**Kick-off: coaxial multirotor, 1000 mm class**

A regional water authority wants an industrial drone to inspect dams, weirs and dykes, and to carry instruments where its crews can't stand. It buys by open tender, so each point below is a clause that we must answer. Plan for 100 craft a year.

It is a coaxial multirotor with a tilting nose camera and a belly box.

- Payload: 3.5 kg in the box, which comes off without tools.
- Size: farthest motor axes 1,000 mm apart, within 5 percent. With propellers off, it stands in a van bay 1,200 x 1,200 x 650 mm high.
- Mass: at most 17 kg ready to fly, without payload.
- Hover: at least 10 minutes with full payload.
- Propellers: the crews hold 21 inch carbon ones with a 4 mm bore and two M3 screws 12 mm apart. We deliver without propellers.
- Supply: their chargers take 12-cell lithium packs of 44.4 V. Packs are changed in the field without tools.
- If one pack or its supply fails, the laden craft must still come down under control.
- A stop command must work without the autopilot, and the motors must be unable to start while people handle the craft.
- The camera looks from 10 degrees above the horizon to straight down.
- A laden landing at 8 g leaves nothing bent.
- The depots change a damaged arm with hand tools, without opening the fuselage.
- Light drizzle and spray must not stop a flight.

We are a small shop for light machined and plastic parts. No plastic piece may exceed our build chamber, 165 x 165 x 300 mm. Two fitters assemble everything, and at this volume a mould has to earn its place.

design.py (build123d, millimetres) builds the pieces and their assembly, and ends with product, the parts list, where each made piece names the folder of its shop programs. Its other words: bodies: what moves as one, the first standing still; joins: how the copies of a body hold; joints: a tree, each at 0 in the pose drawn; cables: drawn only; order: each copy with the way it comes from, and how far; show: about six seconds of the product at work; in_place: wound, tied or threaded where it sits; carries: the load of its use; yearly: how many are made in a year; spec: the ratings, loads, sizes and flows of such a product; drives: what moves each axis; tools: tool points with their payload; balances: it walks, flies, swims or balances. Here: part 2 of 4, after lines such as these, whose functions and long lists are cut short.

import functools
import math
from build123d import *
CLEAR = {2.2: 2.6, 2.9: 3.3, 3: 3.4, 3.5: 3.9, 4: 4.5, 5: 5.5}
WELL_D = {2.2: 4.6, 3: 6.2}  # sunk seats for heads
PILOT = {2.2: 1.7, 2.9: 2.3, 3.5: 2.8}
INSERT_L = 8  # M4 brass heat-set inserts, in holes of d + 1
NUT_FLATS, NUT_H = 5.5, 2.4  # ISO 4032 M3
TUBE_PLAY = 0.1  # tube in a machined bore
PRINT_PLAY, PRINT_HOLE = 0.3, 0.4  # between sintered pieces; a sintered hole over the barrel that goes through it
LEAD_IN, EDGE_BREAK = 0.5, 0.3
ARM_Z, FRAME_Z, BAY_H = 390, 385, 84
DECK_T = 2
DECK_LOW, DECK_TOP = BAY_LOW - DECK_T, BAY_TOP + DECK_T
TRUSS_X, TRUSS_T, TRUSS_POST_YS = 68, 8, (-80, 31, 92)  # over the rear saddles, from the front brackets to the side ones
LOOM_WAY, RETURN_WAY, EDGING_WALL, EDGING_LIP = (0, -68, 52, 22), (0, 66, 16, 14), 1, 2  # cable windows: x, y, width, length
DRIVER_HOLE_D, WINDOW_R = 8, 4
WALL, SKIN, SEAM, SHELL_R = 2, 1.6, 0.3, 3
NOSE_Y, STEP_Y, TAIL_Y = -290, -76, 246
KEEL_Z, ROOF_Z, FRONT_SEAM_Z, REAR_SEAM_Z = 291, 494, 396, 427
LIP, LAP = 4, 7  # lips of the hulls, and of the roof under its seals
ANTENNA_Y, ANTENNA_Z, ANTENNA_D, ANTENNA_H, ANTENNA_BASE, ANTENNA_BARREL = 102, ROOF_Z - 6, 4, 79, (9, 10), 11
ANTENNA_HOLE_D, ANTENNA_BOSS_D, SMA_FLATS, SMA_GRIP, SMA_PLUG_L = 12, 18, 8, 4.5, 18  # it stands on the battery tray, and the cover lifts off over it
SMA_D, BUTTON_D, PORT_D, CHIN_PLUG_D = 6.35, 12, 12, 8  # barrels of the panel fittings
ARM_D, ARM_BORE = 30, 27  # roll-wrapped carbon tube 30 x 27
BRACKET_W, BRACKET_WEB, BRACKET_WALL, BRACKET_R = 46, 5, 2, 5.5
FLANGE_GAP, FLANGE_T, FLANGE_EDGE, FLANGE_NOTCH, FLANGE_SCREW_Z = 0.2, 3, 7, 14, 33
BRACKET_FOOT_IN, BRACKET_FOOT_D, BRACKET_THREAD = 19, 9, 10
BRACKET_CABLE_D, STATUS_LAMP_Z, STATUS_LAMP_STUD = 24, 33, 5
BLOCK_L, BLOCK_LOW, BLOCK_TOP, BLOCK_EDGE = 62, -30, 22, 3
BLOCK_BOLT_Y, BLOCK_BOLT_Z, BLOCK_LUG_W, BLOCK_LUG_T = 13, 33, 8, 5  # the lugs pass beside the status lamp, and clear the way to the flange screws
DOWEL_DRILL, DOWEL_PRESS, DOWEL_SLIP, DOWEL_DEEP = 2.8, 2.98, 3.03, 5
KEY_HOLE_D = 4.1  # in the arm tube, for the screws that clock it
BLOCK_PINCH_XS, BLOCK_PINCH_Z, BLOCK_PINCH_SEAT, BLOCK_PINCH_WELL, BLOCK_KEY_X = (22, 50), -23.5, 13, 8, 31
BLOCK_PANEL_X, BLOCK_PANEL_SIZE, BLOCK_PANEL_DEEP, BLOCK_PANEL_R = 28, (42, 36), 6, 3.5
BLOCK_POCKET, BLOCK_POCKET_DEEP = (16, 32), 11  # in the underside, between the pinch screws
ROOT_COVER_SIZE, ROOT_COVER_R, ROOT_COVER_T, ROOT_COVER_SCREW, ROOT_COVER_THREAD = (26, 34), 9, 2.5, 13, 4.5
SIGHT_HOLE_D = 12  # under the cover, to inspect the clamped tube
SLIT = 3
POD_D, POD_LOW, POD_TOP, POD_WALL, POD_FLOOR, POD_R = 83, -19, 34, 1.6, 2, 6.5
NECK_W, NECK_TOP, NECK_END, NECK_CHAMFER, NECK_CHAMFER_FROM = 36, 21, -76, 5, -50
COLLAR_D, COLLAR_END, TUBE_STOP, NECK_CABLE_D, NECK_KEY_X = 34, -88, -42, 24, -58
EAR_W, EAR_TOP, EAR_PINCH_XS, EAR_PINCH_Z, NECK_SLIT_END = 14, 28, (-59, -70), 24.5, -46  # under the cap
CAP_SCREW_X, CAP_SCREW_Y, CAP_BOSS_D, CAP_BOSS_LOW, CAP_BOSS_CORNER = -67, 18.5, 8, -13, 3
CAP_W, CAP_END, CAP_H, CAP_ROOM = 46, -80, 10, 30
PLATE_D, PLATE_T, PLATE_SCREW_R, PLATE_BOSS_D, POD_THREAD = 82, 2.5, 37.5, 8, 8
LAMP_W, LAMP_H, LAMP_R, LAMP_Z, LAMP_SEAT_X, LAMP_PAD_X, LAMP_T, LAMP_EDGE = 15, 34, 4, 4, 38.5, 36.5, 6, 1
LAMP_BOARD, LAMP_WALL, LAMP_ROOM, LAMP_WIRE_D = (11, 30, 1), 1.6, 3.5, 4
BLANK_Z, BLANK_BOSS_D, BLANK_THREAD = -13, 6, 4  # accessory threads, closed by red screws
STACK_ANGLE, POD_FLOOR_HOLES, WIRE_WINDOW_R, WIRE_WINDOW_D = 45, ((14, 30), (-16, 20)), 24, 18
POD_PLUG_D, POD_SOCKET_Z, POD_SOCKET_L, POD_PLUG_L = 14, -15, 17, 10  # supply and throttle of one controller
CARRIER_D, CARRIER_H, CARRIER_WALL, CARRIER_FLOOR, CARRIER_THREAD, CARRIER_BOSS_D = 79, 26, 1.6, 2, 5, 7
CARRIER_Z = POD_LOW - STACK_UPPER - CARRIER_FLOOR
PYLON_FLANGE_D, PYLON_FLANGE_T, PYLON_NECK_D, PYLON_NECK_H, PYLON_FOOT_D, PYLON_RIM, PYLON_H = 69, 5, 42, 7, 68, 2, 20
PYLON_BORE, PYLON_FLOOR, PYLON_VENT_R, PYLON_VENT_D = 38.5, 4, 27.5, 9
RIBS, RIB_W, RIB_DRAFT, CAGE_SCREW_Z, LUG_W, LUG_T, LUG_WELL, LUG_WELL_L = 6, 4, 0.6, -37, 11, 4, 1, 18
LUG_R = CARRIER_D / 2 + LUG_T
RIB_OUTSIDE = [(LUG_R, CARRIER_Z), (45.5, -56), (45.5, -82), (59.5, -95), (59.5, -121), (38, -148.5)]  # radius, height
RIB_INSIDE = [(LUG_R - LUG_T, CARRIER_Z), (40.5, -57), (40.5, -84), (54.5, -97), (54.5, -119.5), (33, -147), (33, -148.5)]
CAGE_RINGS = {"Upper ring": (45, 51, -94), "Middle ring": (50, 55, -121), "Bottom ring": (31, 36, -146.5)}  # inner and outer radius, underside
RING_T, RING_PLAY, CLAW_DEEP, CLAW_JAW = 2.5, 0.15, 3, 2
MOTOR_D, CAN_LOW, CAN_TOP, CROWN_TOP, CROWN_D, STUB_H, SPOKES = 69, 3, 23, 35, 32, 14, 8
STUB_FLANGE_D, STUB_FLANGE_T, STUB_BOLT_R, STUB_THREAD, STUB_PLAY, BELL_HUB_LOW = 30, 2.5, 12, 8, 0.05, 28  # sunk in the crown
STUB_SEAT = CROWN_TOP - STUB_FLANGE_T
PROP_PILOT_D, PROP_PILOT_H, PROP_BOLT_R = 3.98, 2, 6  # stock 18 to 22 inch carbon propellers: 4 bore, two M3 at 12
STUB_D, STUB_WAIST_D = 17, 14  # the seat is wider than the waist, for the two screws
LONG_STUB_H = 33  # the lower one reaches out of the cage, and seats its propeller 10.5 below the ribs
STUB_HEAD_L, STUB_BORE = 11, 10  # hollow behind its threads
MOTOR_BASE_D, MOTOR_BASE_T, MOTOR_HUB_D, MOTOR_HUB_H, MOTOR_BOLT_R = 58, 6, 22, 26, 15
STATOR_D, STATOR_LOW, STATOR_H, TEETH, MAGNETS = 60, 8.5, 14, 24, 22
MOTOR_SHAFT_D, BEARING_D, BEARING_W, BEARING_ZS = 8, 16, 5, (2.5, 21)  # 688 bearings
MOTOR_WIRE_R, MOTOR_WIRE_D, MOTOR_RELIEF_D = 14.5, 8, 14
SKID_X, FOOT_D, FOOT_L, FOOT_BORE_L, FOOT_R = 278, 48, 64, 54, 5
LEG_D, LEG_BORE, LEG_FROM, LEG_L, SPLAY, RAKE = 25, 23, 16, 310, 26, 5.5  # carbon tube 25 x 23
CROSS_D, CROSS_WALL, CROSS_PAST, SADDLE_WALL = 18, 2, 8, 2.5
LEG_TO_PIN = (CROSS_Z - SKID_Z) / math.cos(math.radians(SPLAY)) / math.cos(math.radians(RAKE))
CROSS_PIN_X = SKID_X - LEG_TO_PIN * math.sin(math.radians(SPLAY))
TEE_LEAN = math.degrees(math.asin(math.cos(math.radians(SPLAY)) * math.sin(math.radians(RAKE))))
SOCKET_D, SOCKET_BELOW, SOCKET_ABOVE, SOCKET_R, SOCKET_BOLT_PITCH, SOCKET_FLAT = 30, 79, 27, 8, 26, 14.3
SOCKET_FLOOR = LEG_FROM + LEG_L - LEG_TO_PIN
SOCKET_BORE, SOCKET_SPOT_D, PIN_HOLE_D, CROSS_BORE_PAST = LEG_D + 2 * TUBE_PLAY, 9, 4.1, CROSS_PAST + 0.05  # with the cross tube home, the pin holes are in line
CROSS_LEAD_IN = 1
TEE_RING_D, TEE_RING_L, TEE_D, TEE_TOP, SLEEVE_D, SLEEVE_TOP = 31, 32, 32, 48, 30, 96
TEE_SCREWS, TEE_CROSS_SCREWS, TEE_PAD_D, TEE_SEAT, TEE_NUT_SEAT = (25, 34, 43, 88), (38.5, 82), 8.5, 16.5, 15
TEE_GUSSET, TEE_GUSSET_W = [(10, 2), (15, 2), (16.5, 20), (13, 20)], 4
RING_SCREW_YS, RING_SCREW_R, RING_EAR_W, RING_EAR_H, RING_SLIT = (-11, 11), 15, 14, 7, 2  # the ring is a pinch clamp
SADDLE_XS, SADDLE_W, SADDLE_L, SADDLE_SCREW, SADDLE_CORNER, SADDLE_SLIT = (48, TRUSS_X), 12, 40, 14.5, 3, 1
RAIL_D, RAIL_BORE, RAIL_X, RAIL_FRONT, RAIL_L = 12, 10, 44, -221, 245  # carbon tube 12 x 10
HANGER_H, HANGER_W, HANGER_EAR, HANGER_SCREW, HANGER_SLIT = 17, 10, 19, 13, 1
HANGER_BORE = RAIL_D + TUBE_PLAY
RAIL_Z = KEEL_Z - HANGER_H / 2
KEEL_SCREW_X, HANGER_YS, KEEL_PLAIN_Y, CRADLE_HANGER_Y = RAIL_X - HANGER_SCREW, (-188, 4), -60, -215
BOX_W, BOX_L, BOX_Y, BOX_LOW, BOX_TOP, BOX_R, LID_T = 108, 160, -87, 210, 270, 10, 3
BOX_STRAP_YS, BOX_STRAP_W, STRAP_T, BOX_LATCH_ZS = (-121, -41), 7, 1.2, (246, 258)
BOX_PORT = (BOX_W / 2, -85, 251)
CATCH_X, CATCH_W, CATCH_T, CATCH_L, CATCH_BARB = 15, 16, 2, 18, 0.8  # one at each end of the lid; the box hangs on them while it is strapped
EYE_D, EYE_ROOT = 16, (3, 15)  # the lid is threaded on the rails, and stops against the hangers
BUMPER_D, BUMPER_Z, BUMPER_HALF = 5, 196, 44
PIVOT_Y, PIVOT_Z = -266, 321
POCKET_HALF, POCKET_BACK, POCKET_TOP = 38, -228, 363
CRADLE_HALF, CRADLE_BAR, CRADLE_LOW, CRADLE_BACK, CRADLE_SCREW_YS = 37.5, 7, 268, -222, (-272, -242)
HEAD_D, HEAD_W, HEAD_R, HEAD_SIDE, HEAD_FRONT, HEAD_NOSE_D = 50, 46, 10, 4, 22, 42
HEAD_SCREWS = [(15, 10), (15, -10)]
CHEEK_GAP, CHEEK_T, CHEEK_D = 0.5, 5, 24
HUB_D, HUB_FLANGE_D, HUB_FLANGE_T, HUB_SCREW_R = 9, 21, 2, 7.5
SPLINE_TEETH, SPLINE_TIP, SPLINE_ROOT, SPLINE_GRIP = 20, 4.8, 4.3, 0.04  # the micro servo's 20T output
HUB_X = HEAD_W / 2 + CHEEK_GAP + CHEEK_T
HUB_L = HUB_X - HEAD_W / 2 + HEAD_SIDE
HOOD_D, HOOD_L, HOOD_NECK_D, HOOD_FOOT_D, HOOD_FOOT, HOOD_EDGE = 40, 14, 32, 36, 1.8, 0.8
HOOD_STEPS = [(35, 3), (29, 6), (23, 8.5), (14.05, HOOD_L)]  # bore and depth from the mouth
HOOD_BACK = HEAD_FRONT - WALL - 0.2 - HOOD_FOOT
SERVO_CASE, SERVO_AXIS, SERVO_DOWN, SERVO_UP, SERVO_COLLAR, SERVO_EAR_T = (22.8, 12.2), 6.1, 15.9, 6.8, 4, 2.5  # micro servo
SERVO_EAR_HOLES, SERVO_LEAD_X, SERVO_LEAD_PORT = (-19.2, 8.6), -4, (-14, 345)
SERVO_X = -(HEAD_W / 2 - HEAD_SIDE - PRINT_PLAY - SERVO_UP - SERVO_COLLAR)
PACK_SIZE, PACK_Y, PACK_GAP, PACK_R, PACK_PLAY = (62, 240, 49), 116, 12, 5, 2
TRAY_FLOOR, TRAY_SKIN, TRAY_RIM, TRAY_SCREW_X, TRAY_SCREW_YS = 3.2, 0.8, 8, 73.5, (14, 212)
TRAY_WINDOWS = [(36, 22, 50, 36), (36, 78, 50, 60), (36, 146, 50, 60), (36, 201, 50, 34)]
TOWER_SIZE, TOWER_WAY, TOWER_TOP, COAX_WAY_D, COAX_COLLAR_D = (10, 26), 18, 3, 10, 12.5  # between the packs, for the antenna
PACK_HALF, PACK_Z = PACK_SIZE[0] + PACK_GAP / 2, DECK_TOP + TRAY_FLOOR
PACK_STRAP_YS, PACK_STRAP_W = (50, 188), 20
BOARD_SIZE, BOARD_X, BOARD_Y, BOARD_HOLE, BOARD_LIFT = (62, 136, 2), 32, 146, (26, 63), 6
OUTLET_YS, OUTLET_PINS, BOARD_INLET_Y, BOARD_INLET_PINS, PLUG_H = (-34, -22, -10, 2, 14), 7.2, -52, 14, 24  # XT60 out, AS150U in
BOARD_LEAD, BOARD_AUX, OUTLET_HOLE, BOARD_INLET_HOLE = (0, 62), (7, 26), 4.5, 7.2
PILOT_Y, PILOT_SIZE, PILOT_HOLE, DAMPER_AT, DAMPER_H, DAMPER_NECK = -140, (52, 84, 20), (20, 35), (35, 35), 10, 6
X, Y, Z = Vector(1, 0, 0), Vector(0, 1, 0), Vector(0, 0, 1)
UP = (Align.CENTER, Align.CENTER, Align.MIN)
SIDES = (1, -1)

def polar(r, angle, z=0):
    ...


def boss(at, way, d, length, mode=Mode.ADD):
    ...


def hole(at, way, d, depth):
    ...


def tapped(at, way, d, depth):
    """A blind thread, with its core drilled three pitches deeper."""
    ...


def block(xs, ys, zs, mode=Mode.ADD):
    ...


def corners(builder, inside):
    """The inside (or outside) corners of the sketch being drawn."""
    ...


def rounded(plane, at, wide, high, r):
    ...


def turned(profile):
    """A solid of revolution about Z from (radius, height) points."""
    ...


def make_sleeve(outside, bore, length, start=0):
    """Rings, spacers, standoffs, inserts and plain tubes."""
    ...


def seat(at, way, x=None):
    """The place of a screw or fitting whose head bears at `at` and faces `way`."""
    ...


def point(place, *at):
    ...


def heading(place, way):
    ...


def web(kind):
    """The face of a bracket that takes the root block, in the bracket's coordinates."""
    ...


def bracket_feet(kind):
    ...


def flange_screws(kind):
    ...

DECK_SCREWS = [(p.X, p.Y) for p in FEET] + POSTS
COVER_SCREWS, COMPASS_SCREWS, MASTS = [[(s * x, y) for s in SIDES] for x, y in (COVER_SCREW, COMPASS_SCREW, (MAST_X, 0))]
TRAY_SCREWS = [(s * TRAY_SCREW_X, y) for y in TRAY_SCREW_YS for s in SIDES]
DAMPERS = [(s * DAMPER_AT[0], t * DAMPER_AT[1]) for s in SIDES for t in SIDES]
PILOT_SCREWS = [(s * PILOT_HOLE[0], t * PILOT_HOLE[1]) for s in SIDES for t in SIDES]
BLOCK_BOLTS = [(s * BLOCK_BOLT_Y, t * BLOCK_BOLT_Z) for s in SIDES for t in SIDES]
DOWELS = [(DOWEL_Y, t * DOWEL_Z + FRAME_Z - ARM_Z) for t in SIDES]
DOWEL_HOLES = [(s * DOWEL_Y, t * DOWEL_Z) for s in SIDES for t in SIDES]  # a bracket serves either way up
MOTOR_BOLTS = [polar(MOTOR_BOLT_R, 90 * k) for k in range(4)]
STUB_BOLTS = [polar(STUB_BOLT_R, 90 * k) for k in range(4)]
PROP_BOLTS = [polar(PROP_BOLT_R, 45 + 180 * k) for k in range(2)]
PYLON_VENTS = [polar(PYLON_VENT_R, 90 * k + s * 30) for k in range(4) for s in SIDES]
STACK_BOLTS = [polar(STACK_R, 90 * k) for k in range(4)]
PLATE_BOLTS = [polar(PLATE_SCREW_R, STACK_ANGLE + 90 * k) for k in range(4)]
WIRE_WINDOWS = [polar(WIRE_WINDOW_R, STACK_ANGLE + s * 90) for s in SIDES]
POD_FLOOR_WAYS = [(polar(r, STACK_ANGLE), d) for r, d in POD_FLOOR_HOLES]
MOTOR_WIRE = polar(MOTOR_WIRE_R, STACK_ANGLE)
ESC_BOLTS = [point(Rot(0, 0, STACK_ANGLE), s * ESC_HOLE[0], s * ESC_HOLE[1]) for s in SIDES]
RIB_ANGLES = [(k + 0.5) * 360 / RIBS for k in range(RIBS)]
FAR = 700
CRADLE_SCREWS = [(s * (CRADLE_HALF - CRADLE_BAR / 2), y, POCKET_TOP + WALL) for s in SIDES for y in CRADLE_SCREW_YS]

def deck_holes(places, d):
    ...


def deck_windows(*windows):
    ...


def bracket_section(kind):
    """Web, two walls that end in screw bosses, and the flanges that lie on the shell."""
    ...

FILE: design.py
@functools.cache
def root_bracket(kind):
    face = web(kind)
    with BuildPart() as bracket:
        extrude(bracket_section(kind), amount=BAY_H / 2, both=True)
        for x, y in bracket_feet(kind):
            for s in SIDES:
                tapped((x, y, s * BAY_H / 2), Z * -s, 4, BRACKET_THREAD)
        for y, z in flange_screws(kind):
            hole((0, y, z), X, CLEAR[3.5], FLANGE_GAP + FLANGE_T)
        for y, z in BLOCK_BOLTS:
            hole(point(face, 0, y, z), heading(face, -X), 4, BRACKET_WEB + 1)  # tapped M4
        for y, z in DOWEL_HOLES:
            hole(point(face, 0, y, z), heading(face, -X), DOWEL_SLIP, 2 * BRACKET_WEB)
        hole(face.position, heading(face, -X), BRACKET_CABLE_D, BRACKET_WEB + 1)
        if kind == "front":
            for s in SIDES:
                hole(point(face, 0, 0, s * STATUS_LAMP_Z), heading(face, -X), 4, BRACKET_WEB)  # tapped M4
    return bracket.part


def make_front_bracket():
    return root_bracket("front")


def make_side_bracket():
    return root_bracket("side")


def make_tail_bracket():
    return root_bracket("tail")


def block_section():
    with BuildSketch(Plane.YZ) as section:
        with Locations((0, (BLOCK_LOW + BLOCK_TOP) / 2)):
            Rectangle(BRACKET_W, BLOCK_TOP - BLOCK_LOW)
        chamfer(section.vertices(), BLOCK_EDGE)
    return section.sketch


def block_panel(side):
    return rounded(Plane.XZ.offset(-side * BRACKET_W / 2), (BLOCK_PANEL_X, 0), *BLOCK_PANEL_SIZE, BLOCK_PANEL_R)


def block_pocket():
    return rounded(Plane.XY.offset(BLOCK_LOW), (sum(BLOCK_PINCH_XS) / 2, 0), *BLOCK_POCKET, BLOCK_PANEL_R)


PANEL_FLOORS = {s: seat((BLOCK_PANEL_X, s * (BRACKET_W / 2 - BLOCK_PANEL_DEEP), 0), Y * s, X) for s in SIDES}
ROOT_COVER_SCREWS = [(0, s * ROOT_COVER_SCREW) for s in SIDES]


@functools.cache
def make_root_block():
    with BuildPart() as root:
        extrude(block_section(), amount=BLOCK_L)
        hole((0, 0, 0), X, ARM_D + TUBE_PLAY, BLOCK_L)
        chamfer(root.edges().filter_by(GeomType.CIRCLE).sort_by(Axis.X)[-1], LEAD_IN)
        block((0, BLOCK_L), (-SLIT / 2, SLIT / 2), (BLOCK_LOW, 0), Mode.SUBTRACT)
        for s in SIDES:
            extrude(block_panel(s), amount=s * BLOCK_PANEL_DEEP, mode=Mode.SUBTRACT)
            hole(PANEL_FLOORS[s].position, Y * -s, SIGHT_HOLE_D, BLOCK_PANEL_DEEP)
            for at in ROOT_COVER_SCREWS:
                tapped(point(PANEL_FLOORS[s], *at), Y * -s, 3, ROOT_COVER_THREAD)
            for x in BLOCK_PINCH_XS:
                hole((x, s * BLOCK_PINCH_SEAT, BLOCK_PINCH_Z), Y * s, BLOCK_PINCH_WELL, BRACKET_W)
                hole((x, 0, BLOCK_PINCH_Z), Y * s, CLEAR[4] if s > 0 else 4, BRACKET_W)
        for y, z in BLOCK_BOLTS:  # lugs above and below, for screws from outside
            high = z + FRAME_Z - ARM_Z
            block((0, BLOCK_LUG_T), (y - BLOCK_LUG_W / 2, y + BLOCK_LUG_W / 2), (BLOCK_TOP - 1 if z > 0 else BLOCK_LOW + 1, high + math.copysign(BLOCK_LUG_W / 2, z)))
            hole((BLOCK_LUG_T, y, high), -X, CLEAR[4], BLOCK_LUG_T)
        for y, z in DOWELS:
            hole((0, y, z), X, DOWEL_PRESS, DOWEL_DEEP)
            hole((0, y, z), X, DOWEL_DRILL, DOWEL_DEEP + 0.5)
        extrude(block_pocket(), amount=BLOCK_POCKET_DEEP, mode=Mode.SUBTRACT)
        hole((BLOCK_KEY_X, 0, 0), Z, 4, BLOCK_TOP)  # tapped M4
    return root.part


@functools.cache
def make_root_cover():
    with BuildPart() as cover:
        with BuildSketch():
            RectangleRounded(*ROOT_COVER_SIZE, ROOT_COVER_R)
            deck_holes(ROOT_COVER_SCREWS, CLEAR[3])
        extrude(amount=ROOT_COVER_T)
    return cover.part


# ---------------------------------------------------------------- Pod
@functools.cache
def pod_outline(neck_w, neck_end, bosses=False):
    with BuildSketch() as outline:
        Circle(POD_D / 2)
        Rectangle(-neck_end, neck_w, align=(Align.MAX, Align.CENTER))
        if bosses:
            with Locations(*[(CAP_SCREW_X, s * CAP_SCREW_Y) for s in SIDES]):
                Circle(CAP_BOSS_D / 2)
        fillet([v for v in corners(outline, inside=True) if v.X > CAP_SCREW_X], POD_R)
        if bosses:
            with Locations((neck_end, 0)):
                Rectangle(CAP_SCREW_X - neck_end, 2 * CAP_SCREW_Y + CAP_BOSS_D, align=(Align.MIN, Align.CENTER))
            chamfer(outline.vertices().group_by(Axis.X)[0], CAP_BOSS_CORNER)
    return outline.sketch


@functools.cache
def pod_room(low=False):
    """The cup's inside; just over the floor it has two more bosses."""
    with BuildSketch() as room:
        Circle(POD_D / 2 - POD_WALL)
        if low:
            deck_holes([(0, s * (POD_D / 2 - BLANK_THREAD + BLANK_BOSS_D / 2)) for s in SIDES], BLANK_BOSS_D)
        with Locations(*PLATE_BOLTS):
            Circle(PLATE_BOSS_D / 2, mode=Mode.SUBTRACT)
        with Locations((LAMP_PAD_X, 0)):
            Rectangle(10, POD_D, align=(Align.MIN, Align.CENTER), mode=Mode.SUBTRACT)
        fillet(corners(room, inside=False), POD_R)
    return room.sketch


def lamp_seat():
    return rounded(Plane.YZ.offset(LAMP_SEAT_X), (0, LAMP_Z), LAMP_W + 0.2, LAMP_H + 0.2, LAMP_R + 0.1)


@functools.cache
def make_pod_housing():
    with BuildPart() as pod:
        for outline, low, top in [(pod_outline(NECK_W, NECK_END), POD_LOW, CAP_BOSS_LOW), (pod_outline(NECK_W, NECK_END, True), CAP_BOSS_LOW, NECK_TOP), (pod_outline(EAR_W, NECK_END), NECK_TOP, EAR_TOP)]:
            with BuildSketch(Plane.XY.offset(low)):
                add(outline)
            extrude(amount=top - low)
        boss((0, 0, EAR_TOP), Z, POD_D, POD_TOP - EAR_TOP)
        boss((NECK_END, 0, 0), -X, COLLAR_D, NECK_END - COLLAR_END)
        for s in SIDES:  # the neck's lower edges are bevelled, and the bevel runs out toward the housing
            with BuildSketch(Plane.YZ.offset(NECK_CHAMFER_FROM)):
                Polygon(*[(s * NECK_W / 2 + y, POD_LOW + z) for y, z in [(-NECK_CHAMFER, 0), (NECK_CHAMFER, 0), (0, NECK_CHAMFER)]], align=None)
            extrude(amount=NECK_END - NECK_CHAMFER_FROM, mode=Mode.SUBTRACT)
            with Locations((NECK_CHAMFER_FROM, s * NECK_W / 2, POD_LOW)):
                Cone(NECK_CHAMFER, 0, NECK_CHAMFER, align=UP, mode=Mode.SUBTRACT)
        for room, floor in ((pod_room(low=True), POD_LOW + POD_FLOOR), (pod_room(), BLANK_Z + BLANK_BOSS_D / 2)):
            with BuildSketch(Plane.XY.offset(floor)):
                add(room)
            extrude(amount=POD_TOP - POD_LOW, mode=Mode.SUBTRACT)
        hole((TUBE_STOP, 0, 0), -X, ARM_D + TUBE_PLAY, TUBE_STOP - COLLAR_END)
        hole((TUBE_STOP, 0, 0), X, NECK_CABLE_D, 8)
        with Locations(Plane((COLLAR_END, 0, 0), z_dir=X)):
            Cone((ARM_D + TUBE_PLAY) / 2 + LEAD_IN, (ARM_D + TUBE_PLAY) / 2 - LEAD_IN, 2 * LEAD_IN, align=UP, mode=Mode.SUBTRACT)
        with BuildSketch():
            with Locations((NECK_SLIT_END, 0)):
                SlotOverall(60, SLIT, align=(Align.MAX, Align.CENTER))
        extrude(amount=EAR_TOP, mode=Mode.SUBTRACT)
        for x in EAR_PINCH_XS:
            hole((x, 0, EAR_PINCH_Z), Y, CLEAR[3], EAR_W)
            hole((x, 0, EAR_PINCH_Z), -Y, 3, EAR_W)  # tapped M3
        for s in SIDES:
            tapped((CAP_SCREW_X, s * CAP_SCREW_Y, NECK_TOP), -Z, 3, POD_THREAD)
            hole((0, s * POD_D / 2, BLANK_Z), Y * -s, 3, BLANK_THREAD + 1)  # tapped M3
        hole((NECK_KEY_X, 0, 0), -Z, 4, -POD_LOW)  # tapped M4
        for at in PLATE_BOLTS:
            tapped(at + Z * POD_TOP, -Z, 3, POD_THREAD)
        for at, d in [*POD_FLOOR_WAYS, *[(p, CLEAR[3]) for p in STACK_BOLTS], *[(p, WIRE_WINDOW_D) for p in WIRE_WINDOWS]]:
            hole(at + Z * POD_LOW, Z, d, POD_FLOOR)
        extrude(lamp_seat(), amount=LAMP_T, mode=Mode.SUBTRACT)
        hole((LAMP_SEAT_X, 0, LAMP_Z), -X, LAMP_WIRE_D, 3)
    return pod.part


@functools.cache
def make_neck_cap():
    with BuildPart() as cap:
        with BuildSketch():
            with Locations((CAP_END, 0)):
                RectangleRounded(-CAP_END, CAP_W, 8, align=(Align.MIN, Align.CENTER))
        extrude(amount=CAP_H)
        fillet(cap.edges().group_by(Axis.Z)[-1], 3)
        block((NECK_END - 1, 0), (-CAP_ROOM / 2, CAP_ROOM / 2), (0, EAR_TOP - NECK_TOP + 1), Mode.SUBTRACT)
        hole((0, 0, 0), Z, POD_D + 2 * PRINT_PLAY, CAP_H)
        block((-POD_D / 2 + 6, 0), (-CAP_W, CAP_W), (0, CAP_H), Mode.SUBTRACT)
        for s in SIDES:
            hole((CAP_SCREW_X, s * CAP_SCREW_Y, 0), Z, CLEAR[3], CAP_H)
            hole((CAP_SCREW_X, s * CAP_SCREW_Y, CAP_H - 4), Z, WELL_D[3], 4)
    return cap.part


@functools.cache
def make_motor_plate():
    with BuildPart() as plate:
        with BuildSketch():
            Circle(PLATE_D / 2)
            deck_holes(PLATE_BOLTS, CLEAR[3])
            deck_holes(MOTOR_BOLTS, CLEAR[4])
            deck_holes([MOTOR_WIRE], MOTOR_WIRE_D)
            deck_holes([(0, 0)], MOTOR_RELIEF_D)
            with PolarLocations(27, 4):
                SlotOverall(20, 9, rotation=90, mode=Mode.SUBTRACT)  # air from the bell cools the controllers
        extrude(amount=PLATE_T)
    return plate.part


@functools.cache
def propeller_stub(high, waist):
    """The flange is centred in the bell's crown. A propeller is centred on the pilot, and held and driven by two screws."""
    flange, top, pilot = (STUB_FLANGE_D - STUB_PLAY) / 2, STUB_FLANGE_T + high, PROP_PILOT_D / 2
    with BuildPart() as stub:
        add(turned([(0, 0), (flange - EDGE_BREAK, 0), (flange, EDGE_BREAK), (flange, STUB_FLANGE_T), (waist / 2, STUB_FLANGE_T), (waist / 2, top), (pilot, top),
                    (pilot, top + PROP_PILOT_H - EDGE_BREAK), (pilot - EDGE_BREAK, top + PROP_PILOT_H), (0, top + PROP_PILOT_H)]))
        boss(Z * top, -Z, STUB_D, STUB_HEAD_L)
        hole((0, 0, 0), Z, STUB_BORE, top - STUB_HEAD_L - 1)
        for at in STUB_BOLTS:
            hole(at, Z, CLEAR[3], STUB_FLANGE_T)
        for at in PROP_BOLTS:
            tapped(at + Z * top, -Z, 3, STUB_THREAD)
    return stub.part


def make_propeller_stub():
    return propeller_stub(STUB_H, STUB_D)


def make_long_propeller_stub():
    return propeller_stub(LONG_STUB_H, STUB_WAIST_D)


CARRIER_HOLES = [*[(p, CLEAR[3]) for p in STACK_BOLTS + ESC_BOLTS], *[(p, WIRE_WINDOW_D) for p in WIRE_WINDOWS]]


@functools.cache
def carrier_room():
    """A thin rim with a boss behind each rib's screw."""
    with BuildSketch() as room:
        Circle(CARRIER_D / 2 - CARRIER_WALL)
        deck_holes([polar(CARRIER_D / 2 - CARRIER_THREAD + CARRIER_BOSS_D / 2, angle) for angle in RIB_ANGLES], CARRIER_BOSS_D)
        fillet(corners(room, inside=False), POD_R)
    return room.sketch


@functools.cache
def make_carrier():
    with BuildPart() as carrier:
        Cylinder(CARRIER_D / 2, CARRIER_H, align=UP)
        chamfer(carrier.edges().filter_by(GeomType.CIRCLE), LEAD_IN)
        with BuildSketch(Plane.XY.offset(CARRIER_FLOOR)):
            add(carrier_room())
        extrude(amount=CARRIER_H, mode=Mode.SUBTRACT)
        for at, d in CARRIER_HOLES:
            hole(at, Z, d, CARRIER_FLOOR)
        for angle in RIB_ANGLES:
            hole(polar(CARRIER_D / 2, angle, CAGE_SCREW_Z - CARRIER_Z), polar(-1, angle), 3, CARRIER_THREAD + 1)  # tapped M3
    return carrier.part


PYLON_HOLES = [*[(p, CLEAR[4]) for p in MOTOR_BOLTS], (MOTOR_WIRE, MOTOR_WIRE_D), (Vector(), MOTOR_RELIEF_D)]
PYLON_NECK_Z = PYLON_H - PYLON_FLANGE_T - PYLON_NECK_H


@functools.cache
def make_pylon():
    flange_z = PYLON_H - PYLON_FLANGE_T
    with BuildPart() as pylon:
        add(turned([(0, 0), (PYLON_FOOT_D / 2, 0), (PYLON_FOOT_D / 2, PYLON_RIM), (PYLON_NECK_D / 2, PYLON_NECK_Z), (PYLON_NECK_D / 2, flange_z),
                    (PYLON_FLANGE_D / 2, flange_z), (PYLON_FLANGE_D / 2, PYLON_H), (0, PYLON_H)]))
        hole(Z * PYLON_FLOOR, Z, PYLON_BORE, PYLON_H)
        for at, d in PYLON_HOLES:
            hole(at, Z, d, PYLON_FLOOR)
        for at in STACK_BOLTS:
            hole(at + Z * flange_z, Z, 3, PYLON_FLANGE_T)  # tapped M3
        for at in PYLON_VENTS:
            hole(at + Z * flange_z, Z, PYLON_VENT_D, PYLON_FLANGE_T)
    return pylon.part


def lug_well():
    with BuildSketch(Plane.YZ.offset(LUG_R)) as well:
        with Locations((0, CAGE_SCREW_Z)):
            SlotOverall(LUG_WELL_L, WELL_D[3], rotation=90)
    return well.sketch


@functools.cache
def make_cage_rib():
    """In the pod's coordinates, standing toward +x. It narrows inward, as the mould's draft."""
    draft, widest = math.tan(math.radians(RIB_DRAFT)), max(r for r, _ in RIB_OUTSIDE)
    with BuildPart() as rib:
        with BuildSketch(Plane.XZ):
            Polygon(*RIB_OUTSIDE, *RIB_INSIDE[::-1], (LUG_R - 1, CARRIER_Z + 1), align=None)
            for _, outer, z in CAGE_RINGS.values():  # a claw round each ring
                with Locations((outer, z + RING_T / 2)):
                    Rectangle(2 * CLAW_DEEP, RING_T + 2 * CLAW_JAW)
            Polygon(*RIB_OUTSIDE, (FAR, RIB_OUTSIDE[-1][1]), (FAR, CARRIER_Z), align=None, mode=Mode.SUBTRACT)
            for inner, outer, z in CAGE_RINGS.values():
                with Locations((outer + RING_PLAY, z + RING_T / 2)):
                    Rectangle(outer - inner, RING_T + 2 * RING_PLAY, align=(Align.MAX, Align.CENTER), mode=Mode.SUBTRACT)
        extrude(amount=RIB_W, both=True)
        for s in SIDES:
            split(bisect_by=Plane((widest, s * RIB_W / 2, 0), z_dir=(-draft, s, 0)), keep=Keep.BOTTOM)
        extrude(rounded(Plane.YZ.offset(LUG_R), (0, CARRIER_Z + CARRIER_H / 2), LUG_W, CARRIER_H, 1.5), amount=-LUG_T - 1, taper=2 * RIB_DRAFT)
        hole(Z * CARRIER_Z, Z, CARRIER_D, CARRIER_H)
        hole((LUG_R, 0, CAGE_SCREW_Z), -X, CLEAR[3], 2 * LUG_T)
        extrude(lug_well(), amount=-LUG_WELL, mode=Mode.SUBTRACT)
    return rib.part


def cage_ring(name):
    inner, outer, _ = CAGE_RINGS[name]
    return make_sleeve(2 * outer, 2 * inner, RING_T)


def make_upper_ring():
    return cage_ring("Upper ring")


def make_middle_ring():
    return cage_ring("Middle ring")


def make_bottom_ring():
    return cage_ring("Bottom ring")


def lamp_outline(inset=0):
    return rounded(Plane.XY, (0, 0), LAMP_W - 2 * inset, LAMP_H - 2 * inset, LAMP_R - inset)


@functools.cache
def make_lamp_window():
    with BuildPart() as window:
        extrude(lamp_outline(), amount=LAMP_T)
        chamfer(window.edges().group_by(Axis.Z)[-1], LAMP_EDGE)
        extrude(lamp_outline(LAMP_WALL), amount=LAMP_ROOM, mode=Mode.SUBTRACT)
    return window.part


@functools.cache
def make_lamp_board():
    with BuildPart() as board:
        with BuildSketch():
            RectangleRounded(*LAMP_BOARD[:2], 2)
        extrude(amount=LAMP_BOARD[2])
    return board.part


# ---------------------------------------------------------------- Landing gear
CROSS_WAY = Vector(-math.cos(math.radians(SPLAY)), 0, math.sin(math.radians(SPLAY)))  # in the socket's coordinates


@functools.cache
def make_cross_tube():
    with BuildPart() as tube:
        boss(X * -(CROSS_PIN_X + CROSS_PAST), X, CROSS_D, 2 * (CROSS_PIN_X + CROSS_PAST))
        chamfer(tube.edges().filter_by(GeomType.CIRCLE), CROSS_LEAD_IN)
        hole(X * -FAR, X, CROSS_D - 2 * CROSS_WALL, 2 * FAR)
        for s in SIDES:
            hole((s * CROSS_PIN_X, -CROSS_D, 0), Y, PIN_HOLE_D, 2 * CROSS_D)
    return tube.part


SADDLE_HALF = CROSS_D / 2 + SADDLE_WALL


@functools.cache
def saddle_section():
    """About the cross tube's axis; the top lies against the deck."""
    with BuildSketch() as section:
        Rectangle(SADDLE_L, 2 * SADDLE_HALF)
        chamfer(section.vertices().group_by(Axis.Y)[0], SADDLE_CORNER)
    return section.sketch


@functools.cache
def make_saddle():
    """A slit collar: one screw holds it to the deck, the other draws it shut."""
    with BuildPart() as saddle:
        extrude(saddle_section(), amount=SADDLE_W)
        hole((0, 0, 0), Z, CROSS_D + TUBE_PLAY, SADDLE_W)
        chamfer(saddle.edges().filter_by(GeomType.CIRCLE), EDGE_BREAK)
        block((0, SADDLE_L), (-SADDLE_SLIT / 2, SADDLE_SLIT / 2), (0, SADDLE_W), Mode.SUBTRACT)
        for s in SIDES:
            hole((s * SADDLE_SCREW, SADDLE_HALF, SADDLE_W / 2), -Y, 4, 2 * SADDLE_HALF)  # tapped M4
        hole((SADDLE_SCREW, SADDLE_HALF, SADDLE_W / 2), -Y, CLEAR[4], SADDLE_HALF)
    return saddle.part


@functools.cache
def make_leg_socket():
    with BuildPart() as socket:
        boss(Z * -SOCKET_BELOW, Z, SOCKET_D, SOCKET_BELOW + SOCKET_ABOVE)
        fillet(socket.edges().sort_by(Axis.Z)[-1], SOCKET_R)
        hole(Z * SOCKET_FLOOR, -Z, SOCKET_BORE, SOCKET_BELOW)
        chamfer(socket.edges().group_by(Axis.Z)[0], LEAD_IN)
        hole(CROSS_WAY * -CROSS_BORE_PAST, CROSS_WAY, CROSS_D + TUBE_PLAY, 50)
        for z in (0, -SOCKET_BOLT_PITCH):
            hole((0, -SOCKET_D, z), Y, PIN_HOLE_D, 2 * SOCKET_D)
            for s in SIDES:
                hole((0, s * SOCKET_FLAT, z), Y * s, SOCKET_SPOT_D, 5)
    return socket.part


TEE_LEG = Rot(-TEE_LEAN, 0, 0)  # the leg's axis in the tee, whose Y runs along the skid and whose +x faces outward
TEE_LEVEL = Rot(0, SPLAY, 0)  # in the tee: +x level and outward, +z up
LEG_BOLTS = [*[(X, z) for z in TEE_SCREWS], *[(-Y, z) for z in TEE_CROSS_SCREWS]]
RING_NUT_SEAT = RING_EAR_W / 2 - NUT_H
TEE_HEADS = [TEE_LEG * seat(way * TEE_SEAT + Z * z, way, Z) for way, z in LEG_BOLTS]
TEE_NUTS = [TEE_LEG * seat(way * -TEE_NUT_SEAT + Z * z, -way, Z.cross(way)) for way, z in LEG_BOLTS]
RING_HEADS = [TEE_LEVEL * seat((RING_EAR_W / 2, y, -RING_SCREW_R), X, Y) for y in RING_SCREW_YS]

RING_NUTS = [TEE_LEVEL * seat((-RING_NUT_SEAT, y, -RING_SCREW_R), -X, Y) for y in RING_SCREW_YS]


@functools.cache
def make_tee():
    """The leg is bonded and bolted through; the ring pinches the skid. The nuts lie in pockets that keep them from turning."""
    up, ear_low = heading(TEE_LEG, Z), -RING_SCREW_R - RING_EAR_H / 2
    with BuildPart() as tee:
        boss(Y * -TEE_RING_L / 2, Y, TEE_RING_D, TEE_RING_L)
        with Locations(TEE_LEG):
            add(turned([(0, 4), (12, 4), (TEE_D / 2, 21), (TEE_D / 2, TEE_TOP - 1), (TEE_D / 2 - 1.5, TEE_TOP), (SLEEVE_D / 2, TEE_TOP + 1),
                        (SLEEVE_D / 2, SLEEVE_TOP - 1), (SLEEVE_D / 2 - 1, SLEEVE_TOP), (0, SLEEVE_TOP)]))
        with BuildSketch(Plane(TEE_LEG * Location(Plane.XZ))):
            Polygon(*TEE_GUSSET, align=None)
        extrude(amount=TEE_GUSSET_W / 2, both=True)
        extrude(rounded(Plane(TEE_LEVEL * Location(Plane.XZ)), (0, ear_low / 2), RING_EAR_W, -ear_low, 1), amount=TEE_RING_L / 2, both=True)
        for head in TEE_HEADS:
            boss(head.position, heading(head, -Z), TEE_PAD_D, TEE_SEAT + TEE_NUT_SEAT + NUT_H - 0.5)
        hole(Y * -TEE_RING_L, Y, LEG_D + PRINT_PLAY, 2 * TEE_RING_L)
        hole(up * LEG_FROM, up, LEG_D + PRINT_HOLE, SLEEVE_TOP)
        with Locations(TEE_LEVEL):
            Box(RING_SLIT, TEE_RING_L, TEE_RING_D, align=(Align.CENTER, Align.CENTER, Align.MAX), mode=Mode.SUBTRACT)
        for head, nut in zip(TEE_HEADS + RING_HEADS, TEE_NUTS + RING_NUTS):
            hole(head.position, heading(head, -Z), CLEAR[3], (head.position - nut.position).length)
            hole(head.position, heading(head, Z), WELL_D[3], 6)
            with BuildSketch(Plane(nut)):
                RegularPolygon((NUT_FLATS + 0.2) / 2, 6, major_radius=False)
            extrude(amount=8, mode=Mode.SUBTRACT)
    return tee.part


@functools.cache
def make_mirrored_tee():
    with BuildPart() as tee:
        add(mirror(make_tee(), about=Plane.YZ, mode=Mode.PRIVATE))
    return tee.part


@functools.cache
def make_foot():
    """Open end on z = 0. The bore is the tube's size; the foam grips by its skin and a film of glue."""
    with BuildPart() as foot:
        Cylinder(FOOT_D / 2, FOOT_L, align=UP)
        fillet(foot.edges().sort_by(Axis.Z)[-1], FOOT_R)
        fillet(foot.edges().sort_by(Axis.Z)[0], FOOT_R - 2)
        hole((0, 0, 0), Z, LEG_D, FOOT_BORE_L)
    return foot.part


# ---------------------------------------------------------------- Belly
@functools.cache
def hanger_section():
    """About the rail's axis; the screw ear lies toward -x."""
    with BuildSketch() as section:
        with Locations((HANGER_H / 2, 0)):
            Rectangle(HANGER_EAR + HANGER_H / 2, HANGER_H, align=(Align.MAX, Align.CENTER))
        fillet(section.vertices().group_by(Axis.X)[-1], 4)
    return section.sketch


@functools.cache
def make_rail_hanger():
    with BuildPart() as hanger:
        extrude(hanger_section(), amount=HANGER_W)
        hole((0, 0, 0), Z, HANGER_BORE, HANGER_W)
        chamfer(hanger.edges().filter_by(GeomType.CIRCLE).filter_by(lambda e: e.is_closed), EDGE_BREAK)
        block((-HANGER_EAR, 0), (-HANGER_SLIT / 2, HANGER_SLIT / 2), (0, HANGER_W), Mode.SUBTRACT)
        hole((-HANGER_SCREW, -HANGER_H, HANGER_W / 2), Y, CLEAR[4], 2 * HANGER_H)
    return hanger.part


def wire_frame(points, d):
    """Round bars from point to point, with a ball at each knee."""
    for a, b in zip(points, points[1:]):
        boss(a, Vector(b) - Vector(a), d, (Vector(b) - Vector(a)).length)
    with Locations(*points[1:-1]):
        Sphere(d / 2 + 0.2)


@functools.cache
def make_box():
    front = BOX_Y - BOX_L / 2
    with BuildPart() as box:
        for inset, mode in ((0, Mode.ADD), (WALL, Mode.SUBTRACT)):
            with BuildPart(mode=mode) as tub:
                block((-BOX_W / 2 + inset, BOX_W / 2 - inset), (front + inset, front + BOX_L - inset), (BOX_LOW + inset, BOX_TOP + inset))
                fillet(tub.edges().filter_by(lambda e: e.center().Z < BOX_TOP), BOX_R - inset)
            if not inset:  # bumper rail under the front
                wire_frame([(-BOX_W / 2 + 1, front + 8, 238), (-BOX_W / 2 - 2, front + 2, BOX_LOW), (-BUMPER_HALF, front, BUMPER_Z), (BUMPER_HALF - 6, front, BUMPER_Z), (BUMPER_HALF - 3, front + 4, BOX_LOW + 5)], BUMPER_D)
                boss((0, front, BUMPER_Z), (0, 3, BOX_LOW + 5 - BUMPER_Z), BUMPER_D - 0.4, BOX_LOW + 5 - BUMPER_Z)
        hole(BOX_PORT, -X, PORT_D + PRINT_HOLE, WALL)
        for s in SIDES:  # windows for the lid's catches
            with Locations((s * CATCH_X, BOX_Y - s * BOX_L / 2, BOX_TOP - CATCH_L - 2 + PRINT_PLAY / 2)):
                Box(CATCH_W + 2 * PRINT_PLAY, 3 * WALL, 4 + PRINT_PLAY, mode=Mode.SUBTRACT)
    return box.part


@functools.cache
def make_box_lid():
    with BuildPart() as lid:
        with BuildSketch():
            RectangleRounded(BOX_W, BOX_L, BOX_R)
        extrude(amount=LID_T)
        chamfer(lid.edges().group_by(Axis.Z)[-1], 1.5)
        with BuildSketch():
            RectangleRounded(BOX_W - 2 * (WALL + PRINT_PLAY), BOX_L - 2 * (WALL + PRINT_PLAY), BOX_R - WALL)
        extrude(amount=-LIP)
        with BuildSketch(Plane.XY.offset(1)):
            RectangleRounded(BOX_W - 4 * WALL, BOX_L - 4 * WALL, BOX_R - 2 * WALL)
        extrude(amount=-LIP - 1, mode=Mode.SUBTRACT)
        for s in SIDES:  # saddles that the straps draw against the rails
            for y in BOX_STRAP_YS:
                block((s * RAIL_X - 6, s * RAIL_X + 6), (y - BOX_Y - 12, y - BOX_Y + 12), (LID_T, RAIL_Z - BOX_TOP - 3))
            hole((s * RAIL_X, -BOX_L, RAIL_Z - BOX_TOP), Y, RAIL_D, 2 * BOX_L)
            for way, hanger in zip((-1, 1), HANGER_YS):  # eyes, from the lid's end to the hanger
                root = [way * (BOX_L / 2 - back) for back in EYE_ROOT]
                start, length = (s * RAIL_X, root[1], RAIL_Z - BOX_TOP), abs(hanger - BOX_Y - root[1]) - HANGER_W / 2 - PRINT_PLAY
                block((s * RAIL_X - 4, s * RAIL_X + 4), root, (LID_T, RAIL_Z - BOX_TOP))
                boss(start, Y * way, EYE_D, length)
                hole(start, Y * way, RAIL_D + PRINT_PLAY, length)
            end = BOX_L / 2
            with BuildSketch(Plane((s * CATCH_X, 0, 0), x_dir=Y * -s, z_dir=X * -s)):  # a catch, with its lead-in and finger tab
                Polygon((end - 3, 0), (end, 0), (end, -CATCH_L), (end - CATCH_BARB, -CATCH_L), (end - CATCH_BARB, -CATCH_L - 1), (end + 3, -CATCH_L - 8), (end + 3 + CATCH_T, -CATCH_L - 7),
                        (end + CATCH_T, -CATCH_L - 1), (end + CATCH_T, LID_T - 1), (end + CATCH_T - 1, LID_T), (end - 3, LID_T), align=None)
            extrude(amount=CATCH_W / 2, both=True)
    return lid.part


# ---------------------------------------------------------------- Camera
PIVOT = Vector(0, PIVOT_Y, PIVOT_Z)
CRADLE_EAR_TOP = KEEL_Z + INSERT_L


@functools.cache
def make_cradle():
    inner, back = CRADLE_HALF - CRADLE_BAR, POCKET_BACK - PRINT_PLAY
    with BuildPart() as cradle:
        with BuildSketch(Plane.YZ.offset(inner)) as side:
            Polygon((NOSE_Y, POCKET_TOP), (NOSE_Y, CRADLE_LOW), (CRADLE_BACK, CRADLE_LOW), (CRADLE_BACK, KEEL_Z), (CRADLE_HANGER_Y + 5, KEEL_Z),
                    (CRADLE_HANGER_Y + 5, CRADLE_EAR_TOP), (back, CRADLE_EAR_TOP), (back, POCKET_TOP), align=None)
            fillet(side.vertices().sort_by_distance((NOSE_Y, CRADLE_LOW))[0], 3)
            with Locations(((NOSE_Y + back) / 2 + 1, (CRADLE_LOW + POCKET_TOP) / 2 - 2)):
                RectangleRounded(back - NOSE_Y - 2 * CRADLE_BAR + 2, POCKET_TOP - CRADLE_LOW - 2 * CRADLE_BAR, 3, mode=Mode.SUBTRACT)
        extrude(amount=CRADLE_BAR)
        with BuildSketch(Plane.YZ.offset(HUB_X - CHEEK_T)):  # cheek that carries the hub
            with Locations((PIVOT_Y, PIVOT_Z)):
                Circle(CHEEK_D / 2)
            Polygon((PIVOT_Y - CHEEK_D / 2, PIVOT_Z), (PIVOT_Y + CHEEK_D / 2, PIVOT_Z), (PIVOT_Y + 2 * CHEEK_D / 2, POCKET_TOP), (PIVOT_Y - CHEEK_D / 2, POCKET_TOP), align=None)
        extrude(amount=CHEEK_T)
        block((0, inner), (NOSE_Y + CRADLE_BAR, back), (POCKET_TOP - 3, POCKET_TOP))
        block((0, inner), (CRADLE_BACK - 3, CRADLE_BACK), (CRADLE_LOW, CRADLE_EAR_TOP))
        block((KEEL_SCREW_X - 5, inner), (CRADLE_BACK, CRADLE_HANGER_Y + 5), (KEEL_Z, CRADLE_EAR_TOP))
        hole((KEEL_SCREW_X, CRADLE_HANGER_Y, KEEL_Z), Z, 5, INSERT_L)
        hole(PIVOT, X, HUB_D + PRINT_PLAY, HUB_X)
        for s in SIDES:
            hole(PIVOT + Z * s * HUB_SCREW_R, X, PILOT[2.2], HUB_X)
        for x, y, _ in CRADLE_SCREWS[:2]:
            hole((x, y, POCKET_TOP), -Z, PILOT[2.9], 9)
        mirror(about=Plane.YZ)
    return cradle.part


@functools.cache
def camera_head():
    """The whole head about its tilt axis, looking toward -y."""
    with BuildPart() as head:
        for inset, side, mode in ((0, 0, Mode.ADD), (WALL, HEAD_SIDE, Mode.SUBTRACT)):
            with BuildPart(mode=mode) as drum:
                boss(X * (side - HEAD_W / 2), X, HEAD_D - 2 * inset, HEAD_W - 2 * side)
                fillet(drum.edges().filter_by(GeomType.CIRCLE), HEAD_R - side)
                boss((0, 0, 0), -Y, HEAD_NOSE_D - 2 * inset - side / 4, HEAD_FRONT)
                block((-HEAD_D, HEAD_D), (-HEAD_D, inset - HEAD_FRONT), (-HEAD_D, HEAD_D), Mode.SUBTRACT)
        hole((0, 0, 0), -Y, HOOD_NECK_D + PRINT_PLAY, HEAD_D)
        hole(X * -HEAD_W, X, HUB_D + PRINT_PLAY, 2 * HEAD_W)
        for y, z in HEAD_SCREWS:
            boss((-HEAD_W / 2 + 3, y, z), X, 6.5, HEAD_W - 6)
    return head.part


@functools.cache
def make_head_right():
    with BuildPart() as half:
        add(camera_head())
        split(bisect_by=Plane.YZ, keep=Keep.BOTTOM)
        for y, z in HEAD_SCREWS:
            hole((0, y, z), -X, PILOT[2.2], 9)
        hole((SERVO_LEAD_X, 0, 0), -Z, 4.5, HEAD_D)
        for z in SERVO_EAR_HOLES:  # the servo's ears land on these
            at = (SERVO_X - SERVO_EAR_T, 0, -z)
            boss(at, -X, 4.6, HEAD_W / 2 + at[0] - 3.2)
            hole(at, -X, PILOT[2.2], 8)
    return half.part


@functools.cache
def make_head_left():
    with BuildPart() as half:
        add(camera_head())
        split(bisect_by=Plane.YZ, keep=Keep.TOP)
        for y, z in HEAD_SCREWS:
            hole((0, y, z), X, CLEAR[2.2], HEAD_W)
            hole((3, y, z), X, WELL_D[2.2], HEAD_W)
    return half.part


@functools.cache
def make_lens_hood():
    neck = HEAD_FRONT - HOOD_BACK
    with BuildPart() as hood:
        add(turned([(0, 0), (HOOD_FOOT_D / 2, 0), (HOOD_FOOT_D / 2, HOOD_FOOT), (HOOD_NECK_D / 2, HOOD_FOOT), (HOOD_NECK_D / 2, neck),
                    (HOOD_D / 2, neck), (HOOD_D / 2, HOOD_L - HOOD_EDGE), (HOOD_D / 2 - HOOD_EDGE, HOOD_L), (0, HOOD_L)]))
        for d, deep in HOOD_STEPS:
            hole(Z * HOOD_L, -Z, d, deep)
    return hood.part


def spline(less=0):
    return [tuple(polar(((SPLINE_ROOT if k % 2 else SPLINE_TIP) - less) / 2, 180 * k / SPLINE_TEETH))[:2] for k in range(2 * SPLINE_TEETH)]


@functools.cache
def make_tilt_hub():
    """Flange on z = 0, journal toward -z. One sits on the servo's spline; the other passes the camera's lead."""
    with BuildPart() as hub:
        boss((0, 0, 0), -Z, HUB_D, HUB_L)
        chamfer(hub.edges().sort_by(Axis.Z)[0], LEAD_IN)
        boss((0, 0, 0), Z, HUB_FLANGE_D, HUB_FLANGE_T)
        with BuildSketch(Plane.XY.offset(HUB_FLANGE_T)):
            Polygon(*spline(SPLINE_GRIP), align=None)
        extrude(amount=-HUB_L - HUB_FLANGE_T, mode=Mode.SUBTRACT)
        for s in SIDES:
            hole(X * s * HUB_SCREW_R, Z, CLEAR[2.2], HUB_FLANGE_T)
    return hub.part


# ---------------------------------------------------------------- Trays and the power board
@functools.cache
def make_battery_tray():
    room, tower_h = (2 * (PACK_HALF + PACK_PLAY), PACK_SIZE[1] + 2 * PACK_PLAY), ANTENNA_Z - DECK_TOP
    with BuildPart() as tray:
        with BuildSketch():
            with Locations((0, PACK_Y)):
                RectangleRounded(room[0] + 2 * WALL, room[1] + 2 * WALL, 3)
            with Locations(*[(x - math.copysign(2, x), y) for x, y in TRAY_SCREWS]):
                SlotOverall(11, 7)
        extrude(amount=TRAY_RIM)
        block((-room[0] / 2, room[0] / 2), (PACK_Y - room[1] / 2, PACK_Y + room[1] / 2), (TRAY_FLOOR, TRAY_RIM), Mode.SUBTRACT)
        for y in PACK_STRAP_YS:  # the straps draw the packs against these
            block((-PACK_GAP / 2, PACK_GAP / 2), (y - PACK_STRAP_W / 2, y + PACK_STRAP_W / 2), (TRAY_FLOOR, 2 * TRAY_RIM))
        extrude(rounded(Plane.XY, (0, ANTENNA_Y), *TOWER_SIZE, 2), amount=tower_h)
        block((-TOWER_SIZE[0], TOWER_SIZE[0]), (ANTENNA_Y - TOWER_WAY / 2, ANTENNA_Y + TOWER_WAY / 2), (TRAY_FLOOR, tower_h - TOWER_TOP), Mode.SUBTRACT)
        hole((0, ANTENNA_Y, tower_h), -Z, SMA_D + PRINT_HOLE, TOWER_TOP)  # SMA bulkhead
        with BuildSketch():
            for x, y, wide, long in TRAY_WINDOWS:
                with Locations(*[(s * x, y) for s in SIDES]):
                    RectangleRounded(wide, long, 6)
            with Locations(*[(s * (PACK_HALF + 4.5), y) for s in SIDES for y in PACK_STRAP_YS]):
                Rectangle(10, PACK_STRAP_W + 3)
            with Locations((0, ANTENNA_Y)):
                Circle(COAX_WAY_D / 2)
        extrude(amount=TRAY_RIM, mode=Mode.SUBTRACT)
        with Locations((0, ANTENNA_Y, -DECK_T - 1)):
            add(make_sleeve(COAX_COLLAR_D, COAX_WAY_D, DECK_T + 1))  # it locates the tray, and keeps the lead off the deck's edge
        for x, y in DECK_SCREWS:
            if abs(x) <= TRUSS_X and y > 0:
                hole((x, y, 0), Z, 9, TRAY_FLOOR - TRAY_SKIN)  # closed over the deck screws' heads
        for x, y in TRAY_SCREWS:
            hole((x, y, 0), Z, CLEAR[3], TRAY_RIM)
    return tray.part


@functools.cache
def make_autopilot_tray():
    with BuildPart() as tray:
        with BuildSketch():
            RectangleRounded(2 * DAMPER_AT[0] + 14, PILOT_SIZE[1], 6)
            deck_holes(DAMPERS, DAMPER_NECK)
            deck_holes(PILOT_SCREWS + MASTS, CLEAR[3])
            deck_windows((0, 0, 30, 56))
        extrude(amount=DECK_T)
    return tray.part


BOARD_HOLES = [(a * BOARD_HOLE[0], b * BOARD_HOLE[1]) for a in SIDES for b in SIDES]


def board_blank():
    with BuildPart() as board:
        with BuildSketch():
            RectangleRounded(*BOARD_SIZE[:2], 3)
            deck_holes(BOARD_HOLES, 3.2)
        extrude(amount=BOARD_SIZE[2])
    return board.part


@functools.cache
def make_power_board():
    with BuildPart() as board:
        add(board_blank())
        for s in SIDES:  # plated holes for the sockets' pins
            hole((s * BOARD_INLET_PINS / 2, BOARD_INLET_Y, 0), Z, BOARD_INLET_HOLE, BOARD_SIZE[2])
            for y in OUTLET_YS:
                hole((s * OUTLET_PINS / 2, y, 0), Z, OUTLET_HOLE, BOARD_SIZE[2])
    return board.part


# ---------------------------------------------------------------- Bought parts
HEADS = {"ISO4762": {3: (5.5, 3, 2.5), 4: (7, 4, 3)}, "ISO7380": {3: (5.7, 1.65, 2), 4: (7.6, 2.2, 2.5), 5: (9.5, 2.75, 3)}, "TAPPING": {2.2: (4.2, 1.8, 1.3), 2.9: (5.5, 2.4, 1.8), 3.5: (6.6, 2.9, 2.2)}}
NUTS = {4: (7, 3.2, 5)}


@functools.cache
def make_screw(name):
    kind, size = name.split()
    d, length = map(float, size.lstrip("M").split("x"))
    head, high, key = HEADS[kind][d]
    crown = {"ISO4762": [(head / 2, 0.9 * high), (0.45 * head, high)], "ISO7380": [(head / 2, 0.15 * high), (0.4 * head, 0.62 * high), (0.23 * head, high)],
             "TAPPING": [(head / 2, 0.55 * high), (0.33 * head, high)]}[kind]
    tip = [(0.1 * d, -length), (d / 2, 0.8 * d - length)] if kind == "TAPPING" else [(0.38 * d, -length), (d / 2, 0.12 * d - length)]
    with BuildPart() as screw:
        add(turned([(0, -length), *tip, (d / 2, 0), (head / 2, 0), *crown, (0, high)]))
        with BuildSketch(Plane.XY.offset(high)):
            if kind == "TAPPING":
                Rectangle(1.5 * key, 0.3 * key)
                Rectangle(0.3 * key, 1.5 * key)
            else:
                RegularPolygon(key / 2, 6, major_radius=False)
        extrude(amount=-0.55 * high, mode=Mode.SUBTRACT)
    return screw.part


@functools.cache
def make_lock_nut(d):
    flats, body, high = NUTS[d]
    with BuildPart() as nut:
        with BuildSketch():
            RegularPolygon(flats / 2, 6, major_radius=False)
        extrude(amount=body)
        Cylinder(0.47 * flats, high, align=UP)
        hole((0, 0, 0), Z, d, high)
    return nut.part


@functools.cache
def make_arm_tube(length):
    with BuildPart() as tube:
        boss((0, 0, 0), X, ARM_D, length)
        hole((0, 0, 0), X, ARM_BORE, length)
        hole(X * BLOCK_KEY_X, Z, KEY_HOLE_D, ARM_D)
        hole(X * (length + NECK_KEY_X - TUBE_STOP), -Z, KEY_HOLE_D, ARM_D)
    return tube.part


@functools.cache
def make_leg_tube():
    with BuildPart() as tube:
        add(make_sleeve(LEG_D, LEG_BORE, LEG_L, LEG_FROM))
        for way, high in LEG_BOLTS:
            hole(Z * high - way * LEG_D, way, CLEAR[3], 2 * LEG_D)
        hole((0, -LEG_D, LEG_TO_PIN - SOCKET_BOLT_PITCH), Y, 5.5, 2 * LEG_D)
    return tube.part


@functools.cache
def make_motor_base():
    with BuildPart() as base:
        Cylinder(MOTOR_BASE_D / 2, MOTOR_BASE_T, align=UP)
        Cylinder(MOTOR_HUB_D / 2, MOTOR_HUB_H, align=UP)
        with BuildSketch():
            with PolarLocations(23.5, 8, 22.5):
                SlotOverall(11, 6, rotation=90)
            Circle(MOTOR_RELIEF_D / 2)
            with Locations(MOTOR_WIRE + polar(1, STACK_ANGLE)):
                Circle(MOTOR_WIRE_D / 2)
            with Locations(*MOTOR_BOLTS):
                Circle(2)
        extrude(amount=MOTOR_BASE_T, mode=Mode.SUBTRACT)
        hole((0, 0, 0), Z, MOTOR_RELIEF_D, MOTOR_HUB_H)
        for z in BEARING_ZS:
            hole(Z * z, Z, BEARING_D, BEARING_W)
    return base.part


@functools.cache
def make_motor_stator():
    """Laminations with their teeth, each under its coil."""
    with BuildPart() as stator:
        with BuildSketch(Plane.XY.offset(STATOR_LOW)):
            Circle(STATOR_D / 2 - 10)
            Circle(MOTOR_HUB_D / 2, mode=Mode.SUBTRACT)
        extrude(amount=STATOR_H)
        with BuildSketch(Plane.XY.offset(STATOR_LOW - 2)):
            with PolarLocations(STATOR_D / 2 - 5.4, TEETH):
                Rectangle(10.4, 4.6)
        extrude(amount=STATOR_H + 3.5)
    return stator.part


@functools.cache
def make_motor_bell():
    """Steel can with its magnets, spoked crown, seat for the propeller stub, shaft and retaining washer."""
    can, crown = MOTOR_D / 2, CROWN_D / 2
    with BuildPart() as bell:
        add(turned([(can - 1.7, CAN_LOW), (can - 0.4, CAN_LOW), (can, CAN_LOW + 0.4), (can, CAN_LOW + 2), (can - 0.4, CAN_LOW + 2.4), (can, CAN_LOW + 2.8), (can, CAN_TOP - 0.6), (can - 0.6, CAN_TOP), (can, CAN_TOP + 0.6), (can, CAN_TOP + 2), (can - 1.5, CAN_TOP + 4),
                    (can - 8, CROWN_TOP - 4), (crown + 2, CROWN_TOP), (STUB_FLANGE_D / 2, CROWN_TOP), (STUB_FLANGE_D / 2, STUB_SEAT), (0, STUB_SEAT),
                    (0, 0.5), (5.2, 0.5), (5.2, BEARING_ZS[0] - 0.1), (MOTOR_SHAFT_D / 2 - 0.03, BEARING_ZS[0] - 0.1), (MOTOR_SHAFT_D / 2 - 0.03, MOTOR_HUB_H + 0.1), (5.2, MOTOR_HUB_H + 0.1), (6, BELL_HUB_LOW), (crown - 1, BELL_HUB_LOW),
                    (crown + 1, CROWN_TOP - 3), (can - 9, CROWN_TOP - 6.5), (can - 3, CAN_TOP + 2.5), (can - 1.7, CAN_TOP + 1)]))
        with BuildSketch(Plane.XY.offset(CAN_TOP + 1)):
            Circle(can - 4)
            Circle(crown + 3, mode=Mode.SUBTRACT)
            with PolarLocations(can / 2 + 3, SPOKES):
                Rectangle(can, 5, mode=Mode.SUBTRACT)
        extrude(amount=STUB_H, mode=Mode.SUBTRACT)
        with BuildSketch(Plane.XY.offset(STATOR_LOW)):
            with PolarLocations(STATOR_D / 2 + 1.65, MAGNETS):
                Rectangle(2.7, 7)
        extrude(amount=STATOR_H)
        for at in STUB_BOLTS:
            hole(at + Z * STUB_SEAT, -Z, 3, STUB_SEAT - BELL_HUB_LOW)
    return bell.part


def soft_bush(hole_d, bore, length, flange):
    """Flange on z = 0; the barrel is 0.4 over its hole."""
    barrel = hole_d / 2 + 0.2
    return turned([(bore / 2, -length), (barrel, -length), (barrel, 0), (flange / 2, 0), (flange / 2, 1), (bore / 2, 1)])


@functools.cache
def make_lead_bush():
    return soft_bush(MOTOR_WIRE_D, 6.4, PLATE_T, 9.2)


@functools.cache
def make_arm_bush():
    return soft_bush(BRACKET_CABLE_D, 21, BRACKET_WEB - 0.5, 28)


@functools.cache
def make_pod_bush():
    return soft_bush(WIRE_WINDOW_D, POD_PLUG_D - 0.4, POD_FLOOR, WIRE_WINDOW_D + 3)


@functools.cache
def make_antenna_bush():
    return soft_bush(ANTENNA_HOLE_D, ANTENNA_BASE[0] - 0.4, SKIN + WALL, ANTENNA_HOLE_D + 3)


@functools.cache
def make_edging(window):
    """A U-section strip round a deck's window; the deck's underside is z = 0."""
    wide, long = window[2:]
    with BuildPart() as strip:
        for grow, low, top, mode in ((EDGING_LIP, -EDGING_WALL, DECK_T + EDGING_WALL, Mode.ADD), (EDGING_LIP + 1, 0, DECK_T, Mode.SUBTRACT),
                                     (0, 0, DECK_T, Mode.ADD), (-EDGING_WALL, -EDGING_WALL, DECK_T + EDGING_WALL, Mode.SUBTRACT)):
            extrude(rounded(Plane.XY.offset(low), (0, 0), wide + 2 * grow, long + 2 * grow, WINDOW_R + grow), amount=top - low, mode=mode)
    return strip.part
